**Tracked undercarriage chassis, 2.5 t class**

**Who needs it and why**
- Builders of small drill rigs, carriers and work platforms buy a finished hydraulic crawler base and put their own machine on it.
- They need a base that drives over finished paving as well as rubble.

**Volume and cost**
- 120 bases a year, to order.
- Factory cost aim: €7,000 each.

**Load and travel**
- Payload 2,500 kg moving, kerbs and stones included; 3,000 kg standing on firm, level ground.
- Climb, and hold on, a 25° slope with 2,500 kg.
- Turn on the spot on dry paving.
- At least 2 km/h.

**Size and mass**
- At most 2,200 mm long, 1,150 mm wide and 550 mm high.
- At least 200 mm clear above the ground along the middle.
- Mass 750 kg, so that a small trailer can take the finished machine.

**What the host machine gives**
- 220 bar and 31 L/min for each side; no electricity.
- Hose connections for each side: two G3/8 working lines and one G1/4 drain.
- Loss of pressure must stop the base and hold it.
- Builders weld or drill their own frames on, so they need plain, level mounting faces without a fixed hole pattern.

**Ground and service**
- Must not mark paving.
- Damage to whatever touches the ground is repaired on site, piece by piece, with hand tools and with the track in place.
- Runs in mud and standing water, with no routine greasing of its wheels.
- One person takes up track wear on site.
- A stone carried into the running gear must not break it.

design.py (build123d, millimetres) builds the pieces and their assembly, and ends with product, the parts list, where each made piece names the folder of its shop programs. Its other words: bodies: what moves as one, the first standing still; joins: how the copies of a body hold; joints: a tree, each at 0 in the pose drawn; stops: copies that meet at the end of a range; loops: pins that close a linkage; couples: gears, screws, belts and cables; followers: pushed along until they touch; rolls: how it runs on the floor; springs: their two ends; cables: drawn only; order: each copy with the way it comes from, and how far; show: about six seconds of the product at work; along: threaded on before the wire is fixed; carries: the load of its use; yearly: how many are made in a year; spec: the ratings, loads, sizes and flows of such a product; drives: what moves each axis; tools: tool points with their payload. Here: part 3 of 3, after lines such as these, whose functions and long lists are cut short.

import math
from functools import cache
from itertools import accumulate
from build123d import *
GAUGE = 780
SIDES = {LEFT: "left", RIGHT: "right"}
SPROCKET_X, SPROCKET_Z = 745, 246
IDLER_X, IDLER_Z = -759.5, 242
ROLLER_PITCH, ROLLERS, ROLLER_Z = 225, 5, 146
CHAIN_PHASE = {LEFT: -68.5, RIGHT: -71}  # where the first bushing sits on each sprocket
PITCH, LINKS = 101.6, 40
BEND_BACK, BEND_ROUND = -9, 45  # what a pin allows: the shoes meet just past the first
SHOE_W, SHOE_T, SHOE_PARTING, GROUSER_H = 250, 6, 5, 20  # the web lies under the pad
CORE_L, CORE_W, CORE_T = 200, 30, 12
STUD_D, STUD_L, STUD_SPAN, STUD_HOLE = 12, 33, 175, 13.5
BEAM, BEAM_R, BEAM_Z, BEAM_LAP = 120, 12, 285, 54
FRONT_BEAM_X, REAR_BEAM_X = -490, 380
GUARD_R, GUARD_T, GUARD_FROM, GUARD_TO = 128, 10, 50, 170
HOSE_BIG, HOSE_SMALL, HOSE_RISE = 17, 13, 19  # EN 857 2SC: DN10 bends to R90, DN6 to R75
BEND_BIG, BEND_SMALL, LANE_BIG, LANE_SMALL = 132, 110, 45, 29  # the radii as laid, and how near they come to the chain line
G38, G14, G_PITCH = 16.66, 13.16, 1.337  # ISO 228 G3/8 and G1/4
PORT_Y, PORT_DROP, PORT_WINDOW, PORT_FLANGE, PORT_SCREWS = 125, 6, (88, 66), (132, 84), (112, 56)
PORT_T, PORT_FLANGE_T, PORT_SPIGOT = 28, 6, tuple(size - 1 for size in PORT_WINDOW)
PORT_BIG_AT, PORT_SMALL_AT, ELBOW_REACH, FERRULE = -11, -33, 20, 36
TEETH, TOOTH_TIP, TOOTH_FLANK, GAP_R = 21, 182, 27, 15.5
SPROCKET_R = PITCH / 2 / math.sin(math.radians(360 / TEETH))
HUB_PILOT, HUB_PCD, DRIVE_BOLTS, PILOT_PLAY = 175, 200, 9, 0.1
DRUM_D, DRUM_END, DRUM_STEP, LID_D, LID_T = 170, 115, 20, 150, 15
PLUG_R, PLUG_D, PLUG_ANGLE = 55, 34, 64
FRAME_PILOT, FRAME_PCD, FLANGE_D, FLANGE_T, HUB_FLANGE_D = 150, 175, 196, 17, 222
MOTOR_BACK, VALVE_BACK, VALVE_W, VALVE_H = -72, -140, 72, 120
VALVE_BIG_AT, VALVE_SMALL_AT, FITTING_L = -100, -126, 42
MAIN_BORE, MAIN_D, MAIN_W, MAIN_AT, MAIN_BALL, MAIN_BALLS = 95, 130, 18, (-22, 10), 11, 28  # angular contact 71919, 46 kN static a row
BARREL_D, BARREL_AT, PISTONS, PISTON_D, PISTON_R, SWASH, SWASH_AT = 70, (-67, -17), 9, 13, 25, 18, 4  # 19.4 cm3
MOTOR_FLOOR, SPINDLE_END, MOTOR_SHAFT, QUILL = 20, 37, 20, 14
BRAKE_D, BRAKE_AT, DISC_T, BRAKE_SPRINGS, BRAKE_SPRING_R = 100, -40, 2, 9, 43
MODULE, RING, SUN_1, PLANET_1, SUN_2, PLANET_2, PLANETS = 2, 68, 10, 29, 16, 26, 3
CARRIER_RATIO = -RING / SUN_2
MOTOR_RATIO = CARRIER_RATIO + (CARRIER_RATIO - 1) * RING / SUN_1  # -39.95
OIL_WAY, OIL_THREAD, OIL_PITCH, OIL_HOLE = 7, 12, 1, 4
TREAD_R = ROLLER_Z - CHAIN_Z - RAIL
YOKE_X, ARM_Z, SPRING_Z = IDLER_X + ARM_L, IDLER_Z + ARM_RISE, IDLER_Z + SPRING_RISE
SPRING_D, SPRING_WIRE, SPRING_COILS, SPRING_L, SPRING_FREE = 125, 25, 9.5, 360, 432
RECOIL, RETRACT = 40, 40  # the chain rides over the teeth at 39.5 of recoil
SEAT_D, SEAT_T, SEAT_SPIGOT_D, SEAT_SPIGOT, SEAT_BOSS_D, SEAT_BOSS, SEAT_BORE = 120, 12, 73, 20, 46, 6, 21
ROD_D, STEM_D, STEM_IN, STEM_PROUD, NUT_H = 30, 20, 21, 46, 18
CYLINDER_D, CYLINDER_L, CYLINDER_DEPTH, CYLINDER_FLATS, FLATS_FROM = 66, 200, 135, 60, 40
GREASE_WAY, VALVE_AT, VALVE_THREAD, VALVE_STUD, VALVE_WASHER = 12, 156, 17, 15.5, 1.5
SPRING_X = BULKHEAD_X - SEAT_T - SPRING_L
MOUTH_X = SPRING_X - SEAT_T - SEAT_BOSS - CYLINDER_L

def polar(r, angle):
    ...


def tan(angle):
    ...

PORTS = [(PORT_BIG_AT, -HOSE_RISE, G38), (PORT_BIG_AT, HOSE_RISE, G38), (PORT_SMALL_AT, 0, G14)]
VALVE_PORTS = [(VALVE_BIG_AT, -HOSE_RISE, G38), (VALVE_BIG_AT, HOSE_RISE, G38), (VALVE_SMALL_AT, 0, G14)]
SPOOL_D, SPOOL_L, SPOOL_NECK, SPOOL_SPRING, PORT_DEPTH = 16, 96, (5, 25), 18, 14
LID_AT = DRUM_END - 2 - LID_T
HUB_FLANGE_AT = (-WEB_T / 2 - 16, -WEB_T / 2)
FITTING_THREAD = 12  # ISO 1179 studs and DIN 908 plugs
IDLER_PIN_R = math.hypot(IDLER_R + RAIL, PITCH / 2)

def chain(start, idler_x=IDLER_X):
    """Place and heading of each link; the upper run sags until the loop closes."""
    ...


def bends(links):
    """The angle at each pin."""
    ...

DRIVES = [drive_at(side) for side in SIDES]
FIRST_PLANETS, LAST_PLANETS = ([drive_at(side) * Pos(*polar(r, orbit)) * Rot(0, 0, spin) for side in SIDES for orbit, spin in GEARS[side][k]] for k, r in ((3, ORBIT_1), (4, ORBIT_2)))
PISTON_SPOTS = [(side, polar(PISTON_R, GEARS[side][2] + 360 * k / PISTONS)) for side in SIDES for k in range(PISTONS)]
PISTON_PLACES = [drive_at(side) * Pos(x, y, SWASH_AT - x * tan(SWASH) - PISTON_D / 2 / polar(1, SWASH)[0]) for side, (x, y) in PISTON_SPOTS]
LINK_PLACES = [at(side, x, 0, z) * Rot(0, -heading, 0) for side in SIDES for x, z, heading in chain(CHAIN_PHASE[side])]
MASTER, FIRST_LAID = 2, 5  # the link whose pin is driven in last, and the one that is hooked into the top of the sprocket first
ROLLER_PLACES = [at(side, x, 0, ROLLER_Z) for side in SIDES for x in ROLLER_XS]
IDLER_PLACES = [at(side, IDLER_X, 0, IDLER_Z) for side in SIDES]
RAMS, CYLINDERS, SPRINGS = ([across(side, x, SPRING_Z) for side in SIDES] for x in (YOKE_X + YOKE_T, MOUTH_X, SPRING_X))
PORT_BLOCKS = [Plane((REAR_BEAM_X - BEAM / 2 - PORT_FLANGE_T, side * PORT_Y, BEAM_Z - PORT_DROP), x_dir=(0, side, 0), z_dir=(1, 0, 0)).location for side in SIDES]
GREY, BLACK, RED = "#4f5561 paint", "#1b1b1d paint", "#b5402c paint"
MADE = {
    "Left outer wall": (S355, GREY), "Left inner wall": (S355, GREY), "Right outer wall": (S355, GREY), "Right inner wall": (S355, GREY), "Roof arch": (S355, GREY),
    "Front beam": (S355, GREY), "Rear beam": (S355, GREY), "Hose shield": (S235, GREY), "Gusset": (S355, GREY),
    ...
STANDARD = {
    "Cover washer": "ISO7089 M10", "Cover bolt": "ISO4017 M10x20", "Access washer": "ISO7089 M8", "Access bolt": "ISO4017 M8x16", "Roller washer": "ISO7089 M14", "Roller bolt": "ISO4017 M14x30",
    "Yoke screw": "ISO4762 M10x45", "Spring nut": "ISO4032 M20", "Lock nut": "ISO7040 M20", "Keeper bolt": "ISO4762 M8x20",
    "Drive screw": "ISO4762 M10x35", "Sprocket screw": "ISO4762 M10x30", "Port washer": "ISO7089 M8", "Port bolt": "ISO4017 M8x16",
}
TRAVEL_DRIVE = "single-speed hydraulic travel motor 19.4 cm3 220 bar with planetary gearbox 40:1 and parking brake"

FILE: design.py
DRIVE_PARTS = {  # copies in one drive, grams of each, finish
    "Drive spindle": (1, 6300, RED), "Valve block": (1, 4900, RED), "Counterbalance spool": (1, 105, "steel"), "Valve plate": (1, 100, "bronze"), "Swash plate": (1, 540, "steel"),
    "Motor front bearing": (1, 70, "steel"), "Motor rear bearing": (1, 35, "steel"), "Motor shaft seal": (1, 8, "black rubber"), "Brake piston": (1, 600, "steel"),
    "Brake spring": (BRAKE_SPRINGS, 4, "steel"), "Brake plate": (2, 58, "steel"), "Brake disc": (2, 50, "bronze"), "Motor shaft": (1, 370, "steel"), "Cylinder barrel": (1, 950, "steel"),
    "Motor piston": (PISTONS, 35, "steel"), "Planet carrier": (1, 860, "steel"), "First planet": (PLANETS, 245, "steel"), "First needle cage": (PLANETS, 12, "bronze"),
    "Last planet": (PLANETS, 270, "steel"), "Last needle cage": (PLANETS, 35, "bronze"), "Main bearing inner ring": (2, 220, "steel"), "Main bearing balls": (2, 170, "steel"),
    "Main bearing outer ring": (2, 270, "steel"), "Bearing nut": (1, 85, "steel"), "Spindle face seal": (1, 110, "blackened steel"), "Drum face seal": (1, 110, "blackened steel"),
    "Drive drum": (1, 10400, RED), "Drum lid": (1, 1950, RED),
    "Spool spring": (2, 5, "steel"), "Check ball": (2, 4, "steel"), "Check spring": (2, 1, "steel"), "Large brake seal": (1, 2, "black rubber"), "Small brake seal": (1, 2, "black rubber"),
    "Lid ring": (1, 22, "blackened steel"), "Drum plug": (2, 32, "#6b3227 paint"),
}


def male(d, pitch, length):
    return [{"male": True, "d": d, "pitch": pitch, "from": [0, 0, 0], "to": [0, 0, -length]}]


def tapped(d, pitch, start, end):
    return {"male": False, "d": d, "pitch": pitch, "from": list(start), "to": list(end)}


def tapped_circle(pcd, first, start, end):
    return [tapped(10, 1.5, (*p, start), (*p, end)) for p in (polar(pcd / 2, first + 360 * k / DRIVE_BOLTS) for k in range(DRIVE_BOLTS))]


pieces = {name: {"folder": name.lower().replace(" ", "_"), "material": material, "finish": finish} for name, (material, finish) in MADE.items()}
pieces |= {name: {"bought": size, "finish": "blackened steel"} for name, size in STANDARD.items()}
pieces |= {name: {"bought": size, "finish": "zinc steel"} for name, size in (("Pad stud", f"ROD M12x{STUD_L}"), ("Pad washer", "ISO7089 M12"), ("Dome nut", "DIN1587 M12"))}
pieces |= {name: {"bought": TRAVEL_DRIVE, "material": "steel", "grams": grams, "finish": finish} for name, (_, grams, finish) in DRIVE_PARTS.items()}
pieces |= {name: {"bought": what, "material": "steel", "finish": "zinc steel", "grams": grams, "threads": male(*thread)} for name, what, grams, thread in (
    ("Grease valve", "track adjuster grease valve M14x1.5 with nipple", 80, (14, 1.5, VALVE_STUD)),
    ("Oil plug", "taper plug DIN 906 M8x1, coated with sealant", 2, (8, OIL_PITCH, 8)),
    ("Working hose end", "crimped swivel hose end G3/8 DN10 330 bar with sealing ring", 90, (G38, G_PITCH, FITTING_THREAD)), ("Small hose end", "crimped swivel hose end G1/4 DN6 400 bar with sealing ring", 60, (G14, G_PITCH, FITTING_THREAD)),
    ("Working hose elbow", "crimped swivel hose elbow G3/8 DN10 330 bar with sealing ring", 115, (G38, G_PITCH, FITTING_THREAD)), ("Small hose elbow", "crimped swivel hose elbow G1/4 DN6 400 bar with sealing ring", 75, (G14, G_PITCH, FITTING_THREAD)),
    ("Working port plug", "socket plug DIN 908 G3/8", 27, (G38, G_PITCH, FITTING_THREAD)), ("Small port plug", "socket plug DIN 908 G1/4", 17, (G14, G_PITCH, FITTING_THREAD)))}  # the plugs keep dirt out until the host is connected
pieces["Face seal"] = {"bought": "iron ring of a floating face seal 38 x 51 x 20", "material": "cast iron", "finish": "blackened steel", "grams": 36}
pieces["Toric ring"] = {"bought": "toric ring of a floating face seal 38 x 51 x 20", "material": "rubber NBR", "finish": "black rubber", "grams": 4}
pieces["Cotter pin"] = {"bought": "slotted spring pin ISO 8752 8x55", "material": "spring steel", "finish": "blackened steel", "grams": 13}
pieces["Valve washer"] = {"bought": "sealing ring DIN 7603 A 14x18x1.5", "material": "copper", "finish": "copper", "grams": 1}
pieces["Edge trim"] = {"bought": "edge trim for 8 mm plate, 300 long", "material": "rubber NBR", "finish": "black rubber", "grams": 10}
pieces["Ram seal"] = {"bought": "U-cup rod seal 45 x 53 x 8, polyurethane with acetal back-up ring, 500 bar", "material": "TPU", "finish": "black rubber", "grams": 5}
pieces["Ram wiper"] = {"bought": "rod wiper 45 x 53 x 4/7, polyurethane", "material": "TPU", "finish": "black rubber", "grams": 3}
pieces["Guide band"] = {"bought": "guide strip 10 x 1.5 for a 45 rod, bronze-filled PTFE", "material": "PTFE", "finish": "brown plastic", "grams": 6, "flexible": True}
pieces["Pin seal"] = {"bought": "track pin lip seal 19 x 28 x 5.5, polyurethane", "material": "TPU", "finish": "black rubber", "grams": 1}
pieces["Drive spindle"]["threads"] = tapped_circle(FRAME_PCD, 180, -GUARD_FROM, FLANGE_T - GUARD_FROM)
pieces["Drive drum"]["threads"] = tapped_circle(HUB_PCD, 0, *HUB_FLANGE_AT[::-1])
pieces["Drive spindle"]["threads"].append({**tapped(MAIN_BORE, 1.5, (0, 0, MAIN_AT[1] + MAIN_W), (0, 0, SPINDLE_END)), "male": True})
pieces["Bearing nut"]["threads"] = [tapped(MAIN_BORE, 1.5, (0, 0, MAIN_AT[1] + MAIN_W), (0, 0, SPINDLE_END - 3))]
pieces["Drum plug"]["threads"] = male(G38, G_PITCH, 10)
pieces["Drum lid"]["threads"] = [tapped(G38, G_PITCH, (*p, LID_AT + LID_T - 4), (*p, LID_AT)) for p in (polar(PLUG_R, PLUG_ANGLE + turn) for turn in (0, 180))]
pieces["Pad core"]["threads"] = [tapped(STUD_D, 1.75, (0, way * STUD_SPAN / 2, 0), (0, way * STUD_SPAN / 2, CORE_T)) for way in (-1, 1)]
for name in ("Motor shaft seal", "Large brake seal", "Small brake seal"):
    pieces[name]["material"] = "rubber NBR"
pieces["Valve block"]["threads"] = [tapped(d, G_PITCH, (-VALVE_W / 2, y, station), (PORT_DEPTH - VALVE_W / 2, y, station)) for station, y, d in VALVE_PORTS]


def copies(name, each, k):
    """The k-th set of so many copies, counted from 0."""
    return [f"{name}-{k * each + n + 1}" for n in range(each)]


def put(names, way=None, travel=60):
    step = {"put": [names] if isinstance(names, str) else names}
    return step | {"from": [round(v, 4) for v in way], "travel": travel} if way else step


def point(place):
    return [round(v, 3) for v in place.position]


AXIS, UP, DOWN, FORE, AFT = [0, -1, 0], (0, 0, 1), (0, 0, -1), (-1, 0, 0), (1, 0, 0)  # a positive turn drives forward
bodies, joins, joints, couples, loops, stops, springs, followers, drives, cables = {"frame": ["Left outer wall-1"]}, [], [], [], [], [], [], [], [], []
welding, fitting, tracks, pads, closing = [], [], [], [], []


def hinge(name, on, parts, place, **more):
    bodies[name] = parts
    joints.append({"name": name, "type": "hinge", "on": on, "moves": name, "at": point(place), "axis": AXIS, **more})


def bearing_ends(n, hubs, shaft):
    """Bushes, seals and collars of the n-th roller or idler: what turns, what stands, and the steps that fit them."""
    turning, standing, steps = [], [shaft], [put(shaft, (0, 1, 0), 160)]
    for end, way, wheel in zip((2 * n, 2 * n + 1), (-1, 1), hubs):
        bush, collar, seals, torics = f"Bush-{end + 1}", f"Seal collar-{end + 1}", copies("Face seal", 2, end), copies("Toric ring", 2, end)
        turning += [bush, seals[0], torics[0]]
        standing += [collar, seals[1], torics[1]]
        joins.extend([a, b, "press"] for a, b in ((bush, wheel), (collar, shaft), *zip(torics, seals), *zip(torics, (wheel, collar))))
        steps += [{"group": seal, "steps": [put(seal), put(toric, (0, back, 0), 20)]} for seal, toric, back in zip(seals, torics, (-way, way))]
        steps += [put(bush, (0, way, 0), 80), put("@" + seals[0], (0, way, 0)), {"group": collar, "steps": [put(collar), put("@" + seals[1], (0, -way, 0), 20)]}, put("@" + collar, (0, way, 0))]
    return turning, standing, steps


def weld_side(k, side):
    """MAG welds of one side frame. Each wall gets its saddles while it lies open; both are clamped onto the rails and cross plates, which set their distance, and the roof's seam is welded last."""
    walls, plate = [f"{SIDES[side].title()} {word} wall-1" for word in ("outer", "inner")], f"{SIDES[side].title()} drive plate-1"
    end, guard, slide, bulkhead, arch, guide = (f"{name}-{k + 1}" for name in ("End plate", "Motor guard", "Chain slide", "Bulkhead", "Roof arch", "Cylinder guide"))
    rails, saddles, cheeks, tabs = copies("Idler rail", 2, k), copies("Roller saddle", 2 * ROLLERS, k), copies("Slide cheek", 2, k), copies("Cover tab", 3, k)
    gussets, inboard, halves, fork = copies("Gusset", 3, k), (0, -side, 0), [], f"{SIDES[side]} fork"
    for n, (wall, way) in enumerate(zip(walls[::-side], (-1, 1))):
        joins.extend([piece, wall, "weld"] for piece in (*rails, *saddles[n::2], cheeks[n], bulkhead, arch, guide, slide, end))
        halves.append({"group": f"{wall} fitted", "steps": [put(wall), put(saddles[n::2], (0, -way, 0))]})
    joins.extend([piece, walls[1], "weld"] for piece in (walls[0], *gussets, "Front beam-1", "Rear beam-1"))
    joins.extend([a, b, "weld"] for a, b in ((plate, end), (guard, end), (guard, plate), *((tab, guard) for tab in tabs), *((cheek, slide) for cheek in cheeks), *((rail, arch) for rail in rails),
                                             *zip(gussets, ("Front beam-1", "Front beam-1", "Rear beam-1"))))
    return {"group": f"{SIDES[side]} frame", "steps": [
        *halves, {"group": fork, "steps": [put(arch), put(rails, FORE, 30)]}, put("@" + halves[0]["group"]), put("@" + fork, (0, 1, 0), 90), put([bulkhead, guide], (0, 1, 0), 90), put("@" + halves[1]["group"], (0, 1, 0), 90),
        put(slide, UP), put(cheeks[0], (0, -1, 0)), put(cheeks[1], (0, 1, 0)), put(end, AFT), put(plate, AFT), put(guard, inboard, 140), put(tabs, inboard)]}


def fit_rollers(k, side):
    for r in range(ROLLERS):
        n, name = k * ROLLERS + r, f"{SIDES[side]} roller {r + 1}"
        halves = copies("Roller half", 2, n)
        turning, _, steps = bearing_ends(n, halves, f"Roller shaft-{n + 1}")
        joins.append([*halves, "weld"])  # MAG, in the V groove, on a mandrel
        hinge(name, "frame", [*halves, *turning], ROLLER_PLACES[n])
        fitting.extend([{"group": name, "steps": [put(halves[0]), put(halves[1], (0, 1, 0)), *steps, put(f"Oil plug-{n + 1}", (0, -1, 0))]}, put("@" + name, DOWN, 120)])
    fitting.append(put(copies("Roller shim", 2 * ROLLERS, k), DOWN, 40))
    for end, way in enumerate((-1, 1)):
        fitting.extend(put(copies(name, 2 * ROLLERS, k)[end::2], (0, way, 0)) for name in ("Roller washer", "Roller bolt"))


def fit_idler(k, side):
    """The tensioner is preloaded in a press and lifted in from below; the idler follows from the nose, its ram into the cylinder."""
    word, n = SIDES[side], 2 * ROLLERS + k
    wheel, shaft, yoke, spring, rod, cylinder, nut, lock, ram, cup, wiper, valve, washer, keeper = (f"{name}-{k + 1}" for name in (
        "Idler wheel", "Idler shaft", "Yoke", "Recoil spring", "Tie rod", "Grease cylinder", "Spring nut", "Lock nut", "Grease ram", "Ram seal", "Ram wiper", "Grease valve", "Valve washer", "Keeper"))
    arms, cotters, seats, bands = (copies(name, 2, k) for name in ("Idler arm", "Cotter pin", "Spring seat", "Guide band"))
    screws, plug = copies("Yoke screw", 4, k), f"Oil plug-{n + 1}"
    turning, standing, steps = bearing_ends(n, (wheel, wheel), shaft)
    joins.extend([a, b, "press"] for a, b in (*zip(cotters, arms), (ram, yoke)))
    adjuster, recoil, axis_y = f"{word} adjuster", f"{word} recoil", side * GAUGE / 2
    bodies[recoil], bodies[adjuster] = [cylinder, rod, seats[0], spring, nut, lock, cup, wiper, *bands, valve, washer], [yoke, ram, *standing, *arms, *cotters, *screws, plug]
    joints.append({"name": recoil, "type": "slide", "on": "frame", "moves": recoil, "at": [SPRING_X, axis_y, SPRING_Z], "axis": AFT, "range": [0, RECOIL]})
    # The adjuster has 65 mm: 40 back to fit the chain, and 25 forward as the chain wears, which a new chain shuts off.
    joints.append({"name": adjuster, "type": "slide", "on": recoil, "moves": adjuster, "at": [MOUTH_X, axis_y, SPRING_Z], "axis": AFT, "range": [0, RETRACT], "holds_by": "load"})
    stops.extend([{"joint": adjuster, "at": RETRACT, "between": [cylinder, ram]}, {"joint": recoil, "at": 0, "between": [seats[1], nut]}, {"joint": recoil, "at": RECOIL, "between": [seats[1], rod]}])
    springs.append({"copy": spring, "from": [recoil, [SPRING_X, axis_y, SPRING_Z]], "to": ["frame", [SPRING_X + SPRING_L, axis_y, SPRING_Z]]})
    hinge(f"{word} idler", adjuster, [wheel, *turning], IDLER_PLACES[k])
    fitting.extend([
        {"group": f"{word} tensioner", "steps": [put(cylinder), *(put(ring, FORE, 80) for ring in (bands[1], cup, bands[0], wiper)), put(seats[0], AFT), put(rod, AFT, 80),
                                                 put(spring, AFT, 440), put(seats[1], AFT, 100), put(nut, AFT), put(lock, AFT)]},
        {"put": [f"@{word} tensioner"], "path": [[-SEAT_BOSS - STEM_PROUD - 2, 0, 0], [0, 0, -200]]}, put(keeper, DOWN, 110), put(copies("Keeper bolt", 2, k), DOWN, 120),
        put(washer, (0, side, 0), 80), put(valve, (0, side, 0), 80),
        {"group": f"{word} yoke", "steps": [put(yoke), put(ram, AFT, 40)]},
        {"group": f"{word} idler", "steps": [put(wheel), *steps, put(plug, (0, -1, 0), 30), put(arms[0], (0, -1, 0)), put(arms[1], (0, 1, 0)), put(cotters, UP, 80), put(f"@{word} yoke", AFT), put(screws, AFT)]},
        put(f"@{word} idler", FORE, 490)])


def fit_drive(k, side):
    word, out, inboard = SIDES[side], (0, side, 0), (0, -side, 0)
    part = {name: copies(name, each, k) for name, (each, _, _) in DRIVE_PARTS.items()}
    sprocket, screws, drum, shaft, carrier = f"Sprocket-{k + 1}", copies("Sprocket screw", DRIVE_BOLTS, k), part["Drive drum"][0], part["Motor shaft"][0], part["Planet carrier"][0]
    drive = f"{word} sprocket"
    hinge(drive, "frame", [sprocket, *screws, drum, *part["Drum face seal"], *(c for n in ("Drum lid", "Lid ring", "Drum plug", "Main bearing balls", "Main bearing outer ring") for c in part[n])], DRIVES[k])
    hinge(f"{word} motor", "frame", [shaft, *part["Cylinder barrel"], *part["Brake disc"]], DRIVES[k])
    hinge(f"{word} carrier", f"{word} motor", [carrier, *part["First needle cage"]], DRIVES[k])
    follow = lambda name, ratio, *between: couples.append({"follows": name, "drive": drive, "ratio": ratio, "between": list(between), "unit": True})
    follow(f"{word} motor", MOTOR_RATIO, shaft, part["Drum lid"][0])
    follow(f"{word} carrier", CARRIER_RATIO - MOTOR_RATIO, carrier, part["Drum lid"][0])
    joins.extend([part[a][0], part[b][0], "press"] for a, b in (("Swash plate", "Drive spindle"), ("Motor front bearing", "Drive spindle"), ("Motor shaft seal", "Drive spindle"),
                                                                ("Motor rear bearing", "Valve block"), ("Valve plate", "Motor rear bearing"), ("Drum lid", "Drive drum")))
    for p, piston in enumerate(part["Motor piston"]):
        name, x = f"{word} piston {p + 1}", PISTON_SPOTS[k * PISTONS + p][1][0]
        bodies[name] = [piston]
        joints.append({"name": name, "type": "slide", "on": f"{word} motor", "moves": name, "at": point(PISTON_PLACES[k * PISTONS + p]), "axis": out,
                       "range": [round((x + way * PISTON_R) * tan(SWASH) + way * 0.3, 1) for way in (-1, 1)]})
        followers.append({"joint": name, "between": [piston, part["Swash plate"][0]], "toward": 1})
    for p in range(PLANETS):
        hinge(f"{word} first planet {p + 1}", f"{word} carrier", [part["First planet"][p]], FIRST_PLANETS[k * PLANETS + p])
        hinge(f"{word} last planet {p + 1}", "frame", [part["Last planet"][p]], LAST_PLANETS[k * PLANETS + p])
        follow(f"{word} first planet {p + 1}", (1 - CARRIER_RATIO) * RING / PLANET_1, part["First planet"][p], drum)
        follow(f"{word} last planet {p + 1}", RING / PLANET_2, part["Last planet"][p], drum)
    # 19.4 cm3 at 220 bar is 68 N m; through 39.95 : 1 at 90% that is 2440 N m. 31 L/min gives 38 rpm, 2.4 km/h.
    drives.append({"joint": drive, "by": [part["Drive spindle"][0], drum], "rated": 1900, "peak": 2440, "speed": 228, "brake": True})
    fitting.extend([put([c for names in part.values() for c in names], out, 220), put(copies("Drive screw", DRIVE_BOLTS, k), inboard, 170), put(sprocket, out, 140), put(screws, out, 130)])

def fit_track(k, side):
    """Forty links on their pins. 
    Each shoe is welded to its links and hardened with them before bushing and seals go in."""
    word, links = SIDES[side], chain(CHAIN_PHASE[side])
    pins = copies("Track pin", LINKS - 1, k)
    pins.insert(MASTER, f"Master pin-{k + 1}")
    bight = [j for j, (x, _, heading) in enumerate(links) if x + polar(PITCH / 2, heading)[0] < IDLER_X]
    upper, lower, laid = range(FIRST_LAID, bight[0]), range(FIRST_LAID - 1, bight[-1] - LINKS, -1), []
    for j, ((_, _, heading), bend) in enumerate(zip(links, bends(links))):
        n, name = k * LINKS + j, f"{word} link {j + 1}"
        left, right, bushing, shoe, pad, core = (f"{piece}-{n + 1}" for piece in ("Left link", "Right link", "Track bushing", "Shoe", "Pad", "Pad core"))
        studs, washers, nuts, seals = (copies(piece, 2, n) for piece in ("Pad stud", "Pad washer", "Dome nut", "Pin seal"))
        how = {"limp": True, "range": [round(BEND_BACK - bend, 1), round(BEND_ROUND - bend, 1)]} if j else {"range": [-1, 0]}
        hinge(name, f"{word} link {j}" if j else f"{word} sprocket", [left, right, bushing, pins[j], shoe, pad, core, *studs, *washers, *nuts, *seals], LINK_PLACES[n], **how)
        joins.extend([link, other, kind] for link in (left, right) for other, kind in ((bushing, "press"), (pins[j], "press"), (shoe, "weld")))
        joins.extend([seal, link, "press"] for seal, link in zip(seals, (left, right)))
        joins.append([pad, core, "overmould"])
        x, z = polar(1, heading - 90)
        outward, inward = (x, 0, z), (-x, 0, -z)
        sealing = [{"put": [seal], "path": [[0, way * 10, 0], [50 * inward[0], 0, 50 * inward[2]]]} for seal, way in zip(seals, (1, -1))]
        x, z = (0, 1) if j == FIRST_LAID else polar(1, heading - 8 if j in upper else links[(j + 1) % LINKS][2] + 220)  # each lug slips in under its neighbour's shoe
        laid.append([{"group": name, "steps": [put(shoe), put([left, right], inward, 30), put(bushing, (0, side, 0), 160), *sealing]}, put("@" + name, (x, 0, z), 80)])
        pads.extend([{"group": f"{name} pad", "steps": [put(core), put(studs, inward, 40), put(pad, outward, 30)]}, put(f"@{name} pad", outward, 50)])
        for loose in (washers, nuts):
            pads.extend({"put": [copy], "path": [[18 * inward[0], 0, 18 * inward[2]], [0, way * 70, 0]]} for copy, way in zip(loose, (1, -1)))
    tracks.extend(step for j in (*upper, *lower) for step in laid[j])
    tracks.extend([{"group": f"{word} bight", "steps": [step for j in reversed(bight) for step in laid[j]]}, put(f"@{word} bight", FORE, 260)])
    tracks.extend([put(pins[:MASTER] + pins[MASTER + 1:], (0, side, 0), 180), put(pins[MASTER], (0, side, 0), 180)])
    loops.append({"between": [f"{word} link {LINKS}", f"{word} link 1"], "at": point(LINK_PLACES[k * LINKS]), "axis": AXIS})


# Supply: the host machine's open circuit, 220 bar and 31 L/min a side, reaches each port block; there is nothing electric.
# Each side has two DN10 working hoses (forward and reverse, which also release the brake) and a DN6 case drain.
# Centring the host's valve, or its emergency stop, takes the pressure off: the counterbalance spool shuts and the brake closes.
def hose_way(side, station, port, rise, bend, lane):
    """Straight out of the motor's fitting, one arc out into the channel, one back and round into the rear beam, and straight into the elbow; it climbs gently all the way."""
    start, end = Vector(SPROCKET_X - VALVE_W / 2 - FITTING_L, -station), Vector(REAR_BEAM_X - BEAM / 2 - PORT_FLANGE_T + PORT_T + ELBOW_REACH, GAUGE / 2 - PORT_Y - port - FERRULE)
    swing = math.degrees(math.acos(1 - (start.Y - lane) / (2 * bend)))
    second = Vector(end.X + bend, lane + bend)
    first = second + Vector(polar(2 * bend, swing - 90))
    plan = [(start, 0), *((first + Vector(polar(bend, 90 + a)), a) for a in (0, swing / 2)), *((second + Vector(polar(bend, a - 90)), a) for a in (swing, swing / 2, 0, -22.5, -45, -67.5, -90)), (end, -90)]
    runs, climb = [0, *accumulate((b[0] - a[0]).length for a, b in zip(plan, plan[1:]))], BEAM_Z - PORT_DROP - SPROCKET_Z
    for (p, heading), run in zip(plan, runs):
        t, (x, inboard) = run / runs[-1], polar(1, 180 + heading)
        spot, way = (p.X, side * (GAUGE / 2 - p.Y), SPROCKET_Z + rise + climb * t * t * (3 - 2 * t)), Vector(x, -side * inboard, 6 * climb * t * (1 - t) / runs[-1]).normalized()
        yield ["frame", [round(v, 2) for v in spot], [round(v, 4) for v in way]]


def lay_hoses(k, side):
    """The hoses go in while the channel is still open below: motor end first through the beam's window, drawn into the channel on a wire, until the port block seats."""
    for (station, rise, thread), (port, _, _) in zip(VALVE_PORTS, PORTS):
        hose, bend, lane = (HOSE_BIG, BEND_BIG, LANE_BIG) if thread == G38 else (HOSE_SMALL, BEND_SMALL, LANE_SMALL)
        cables.append({"d": hose, "finish": "black rubber", "through": list(hose_way(side, station, port, rise, bend, lane))})
    group = f"{SIDES[side]} ports"
    joins.extend([[f"Hose block-{k + 1}", f"End plate-{k + 1}", "press"], [f"Edge trim-{k + 1}", f"{SIDES[side].title()} inner wall-1", "snap"]])
    fitting.extend([
        put(f"Edge trim-{k + 1}", (0, side, 0), 30),
        {"group": group, "steps": [put(f"Port block-{k + 1}"), put(copies("Working hose elbow", 2, k), AFT, 20), put(f"Small hose elbow-{k + 1}", AFT, 50),
                                   put([*copies("Working port plug", 2, k), f"Small port plug-{k + 1}"], FORE, 20)]},
        put("@" + group, FORE, 100), put(copies("Port washer", 4, k), FORE, 25), put(copies("Port bolt", 4, k), FORE, 25),
        *({"put": copies(name, each, k), "path": [[-13, 0, 0], [0, -side * 130, 0]]} for name, each in (("Working hose end", 2), ("Small hose end", 1))),
        {"put": [f"Hose block-{k + 1}"], "path": [[25, 0, 0], [0, -side * 160, 0]]}])
    closing.extend([
        *(put(copies(name, each, k), (0, -side, 0), 30) for name, each in (("Motor cover", 1), ("Cover washer", 3), ("Cover bolt", 3))),
        *(put(copies(name, each, k), (0, side, 0), 30) for name, each in (("Access plate", 1), ("Access washer", 2), ("Access bolt", 2)))])


for k, side in enumerate(SIDES):
    welding.append(weld_side(k, side))
    for work in (fit_drive, lay_hoses, fit_idler, fit_rollers, fit_track):
        work(k, side)
joins.append(["Hose shield-1", "Rear beam-1", "weld"])  # MAG, from the beam's open ends
welding += [put("@left frame"), put("Front beam-1", UP, 130),
            {"group": "rear beam", "steps": [put("Rear beam-1"), put("Hose shield-1", (0, 1, 0), 670)]}, put("@rear beam", UP, 130), put("@right frame", (0, 1, 0), 80), put(copies("Gusset", 6, 0), UP)]

TRAVEL = TEETH / 2 * PITCH / 360  # mm of chain for a degree of the sprocket
FREE_PINS = (20, 25)
SHOW_STEP, SHOW_SECONDS = 4, 0.065


def pose(turns):
    move = {"roll": round(sum(turns) / 2 * TRAVEL, 2)}
    for (side, word), turn in zip(SIDES.items(), turns):
        rest, now = chain(CHAIN_PHASE[side]), chain(CHAIN_PHASE[side] + turn)
        move[f"{word} sprocket"] = turn
        move[f"{word} idler"] = round(turn * SPROCKET_R / IDLER_PIN_R, 2)
        move |= {f"{word} roller {r + 1}": round(math.degrees(turn * TRAVEL / TREAD_R), 2) for r in range(ROLLERS)}
        move |= {f"{word} link {j + 1}": round(b - a, 4) if j else 0 for j, (a, b) in enumerate(zip(bends(rest), bends(now))) if j not in FREE_PINS}
    return {"move": move, "seconds": SHOW_SECONDS, "steady": True}


def run(*marks):
    for start, end in zip(marks, marks[1:]):
        steps = max(abs(b - a) for a, b in zip(start, end)) // SHOW_STEP
        yield from (pose([a + (b - a) * (n + 1) // steps for a, b in zip(start, end)]) for n in range(steps))


product = {
    "name": "Crawler undercarriage, 2.5 t",
    "yearly": 120,
    "pieces": pieces, "bodies": bodies, "joins": joins, "joints": joints, "stops": stops, "loops": loops, "couples": couples, "springs": springs, "followers": followers,
    "drives": drives, "cables": cables,
    "rolls": {"along": FORE, "wheels": []},
    "order": [*welding, *fitting, *tracks, *pads, *closing],
    "show": list(run((0, 0), (120, 120), (60, 60), (120, 0), (60, 60), (0, 0))),
    "tools": [{"on": "Front beam-1", "at": [(FRONT_BEAM_X + REAR_BEAM_X) / 2, 0, BEAM_Z + BEAM / 2], "payload_kg": 2500}],
    "carries": [{"on": ["Front beam-1", "Rear beam-1"], "newtons": 29400}],
    "spec": {
        "size": [1960, GAUGE + SHOE_W, 484], "grams": 846000,
        "mates": [["Port block-1", "G3/8"], ["Port block-1", "G1/4"]],
        "loads": [{"in": "Grease cylinder-1", "bar": 300}],  # 295 at full recoil
        "flows": [*({"of": "oil", "bar": 220, "in": point(place * Pos(x, y, PORT_T / 2)), "out": point(place * Pos(x + FERRULE - 2, y, PORT_T + ELBOW_REACH)), "bore": 9} for place in PORT_BLOCKS for x, y, _ in PORTS[:2]),
                  *({"of": "grease", "bar": 300, "in": point(place * Pos(CYLINDER_FLATS / 2 + 40, 0, VALVE_AT)), "out": point(place * Pos(0, 0, CYLINDER_DEPTH - RETRACT / 2)), "bore": 2.5} for place in CYLINDERS)],
    },
}
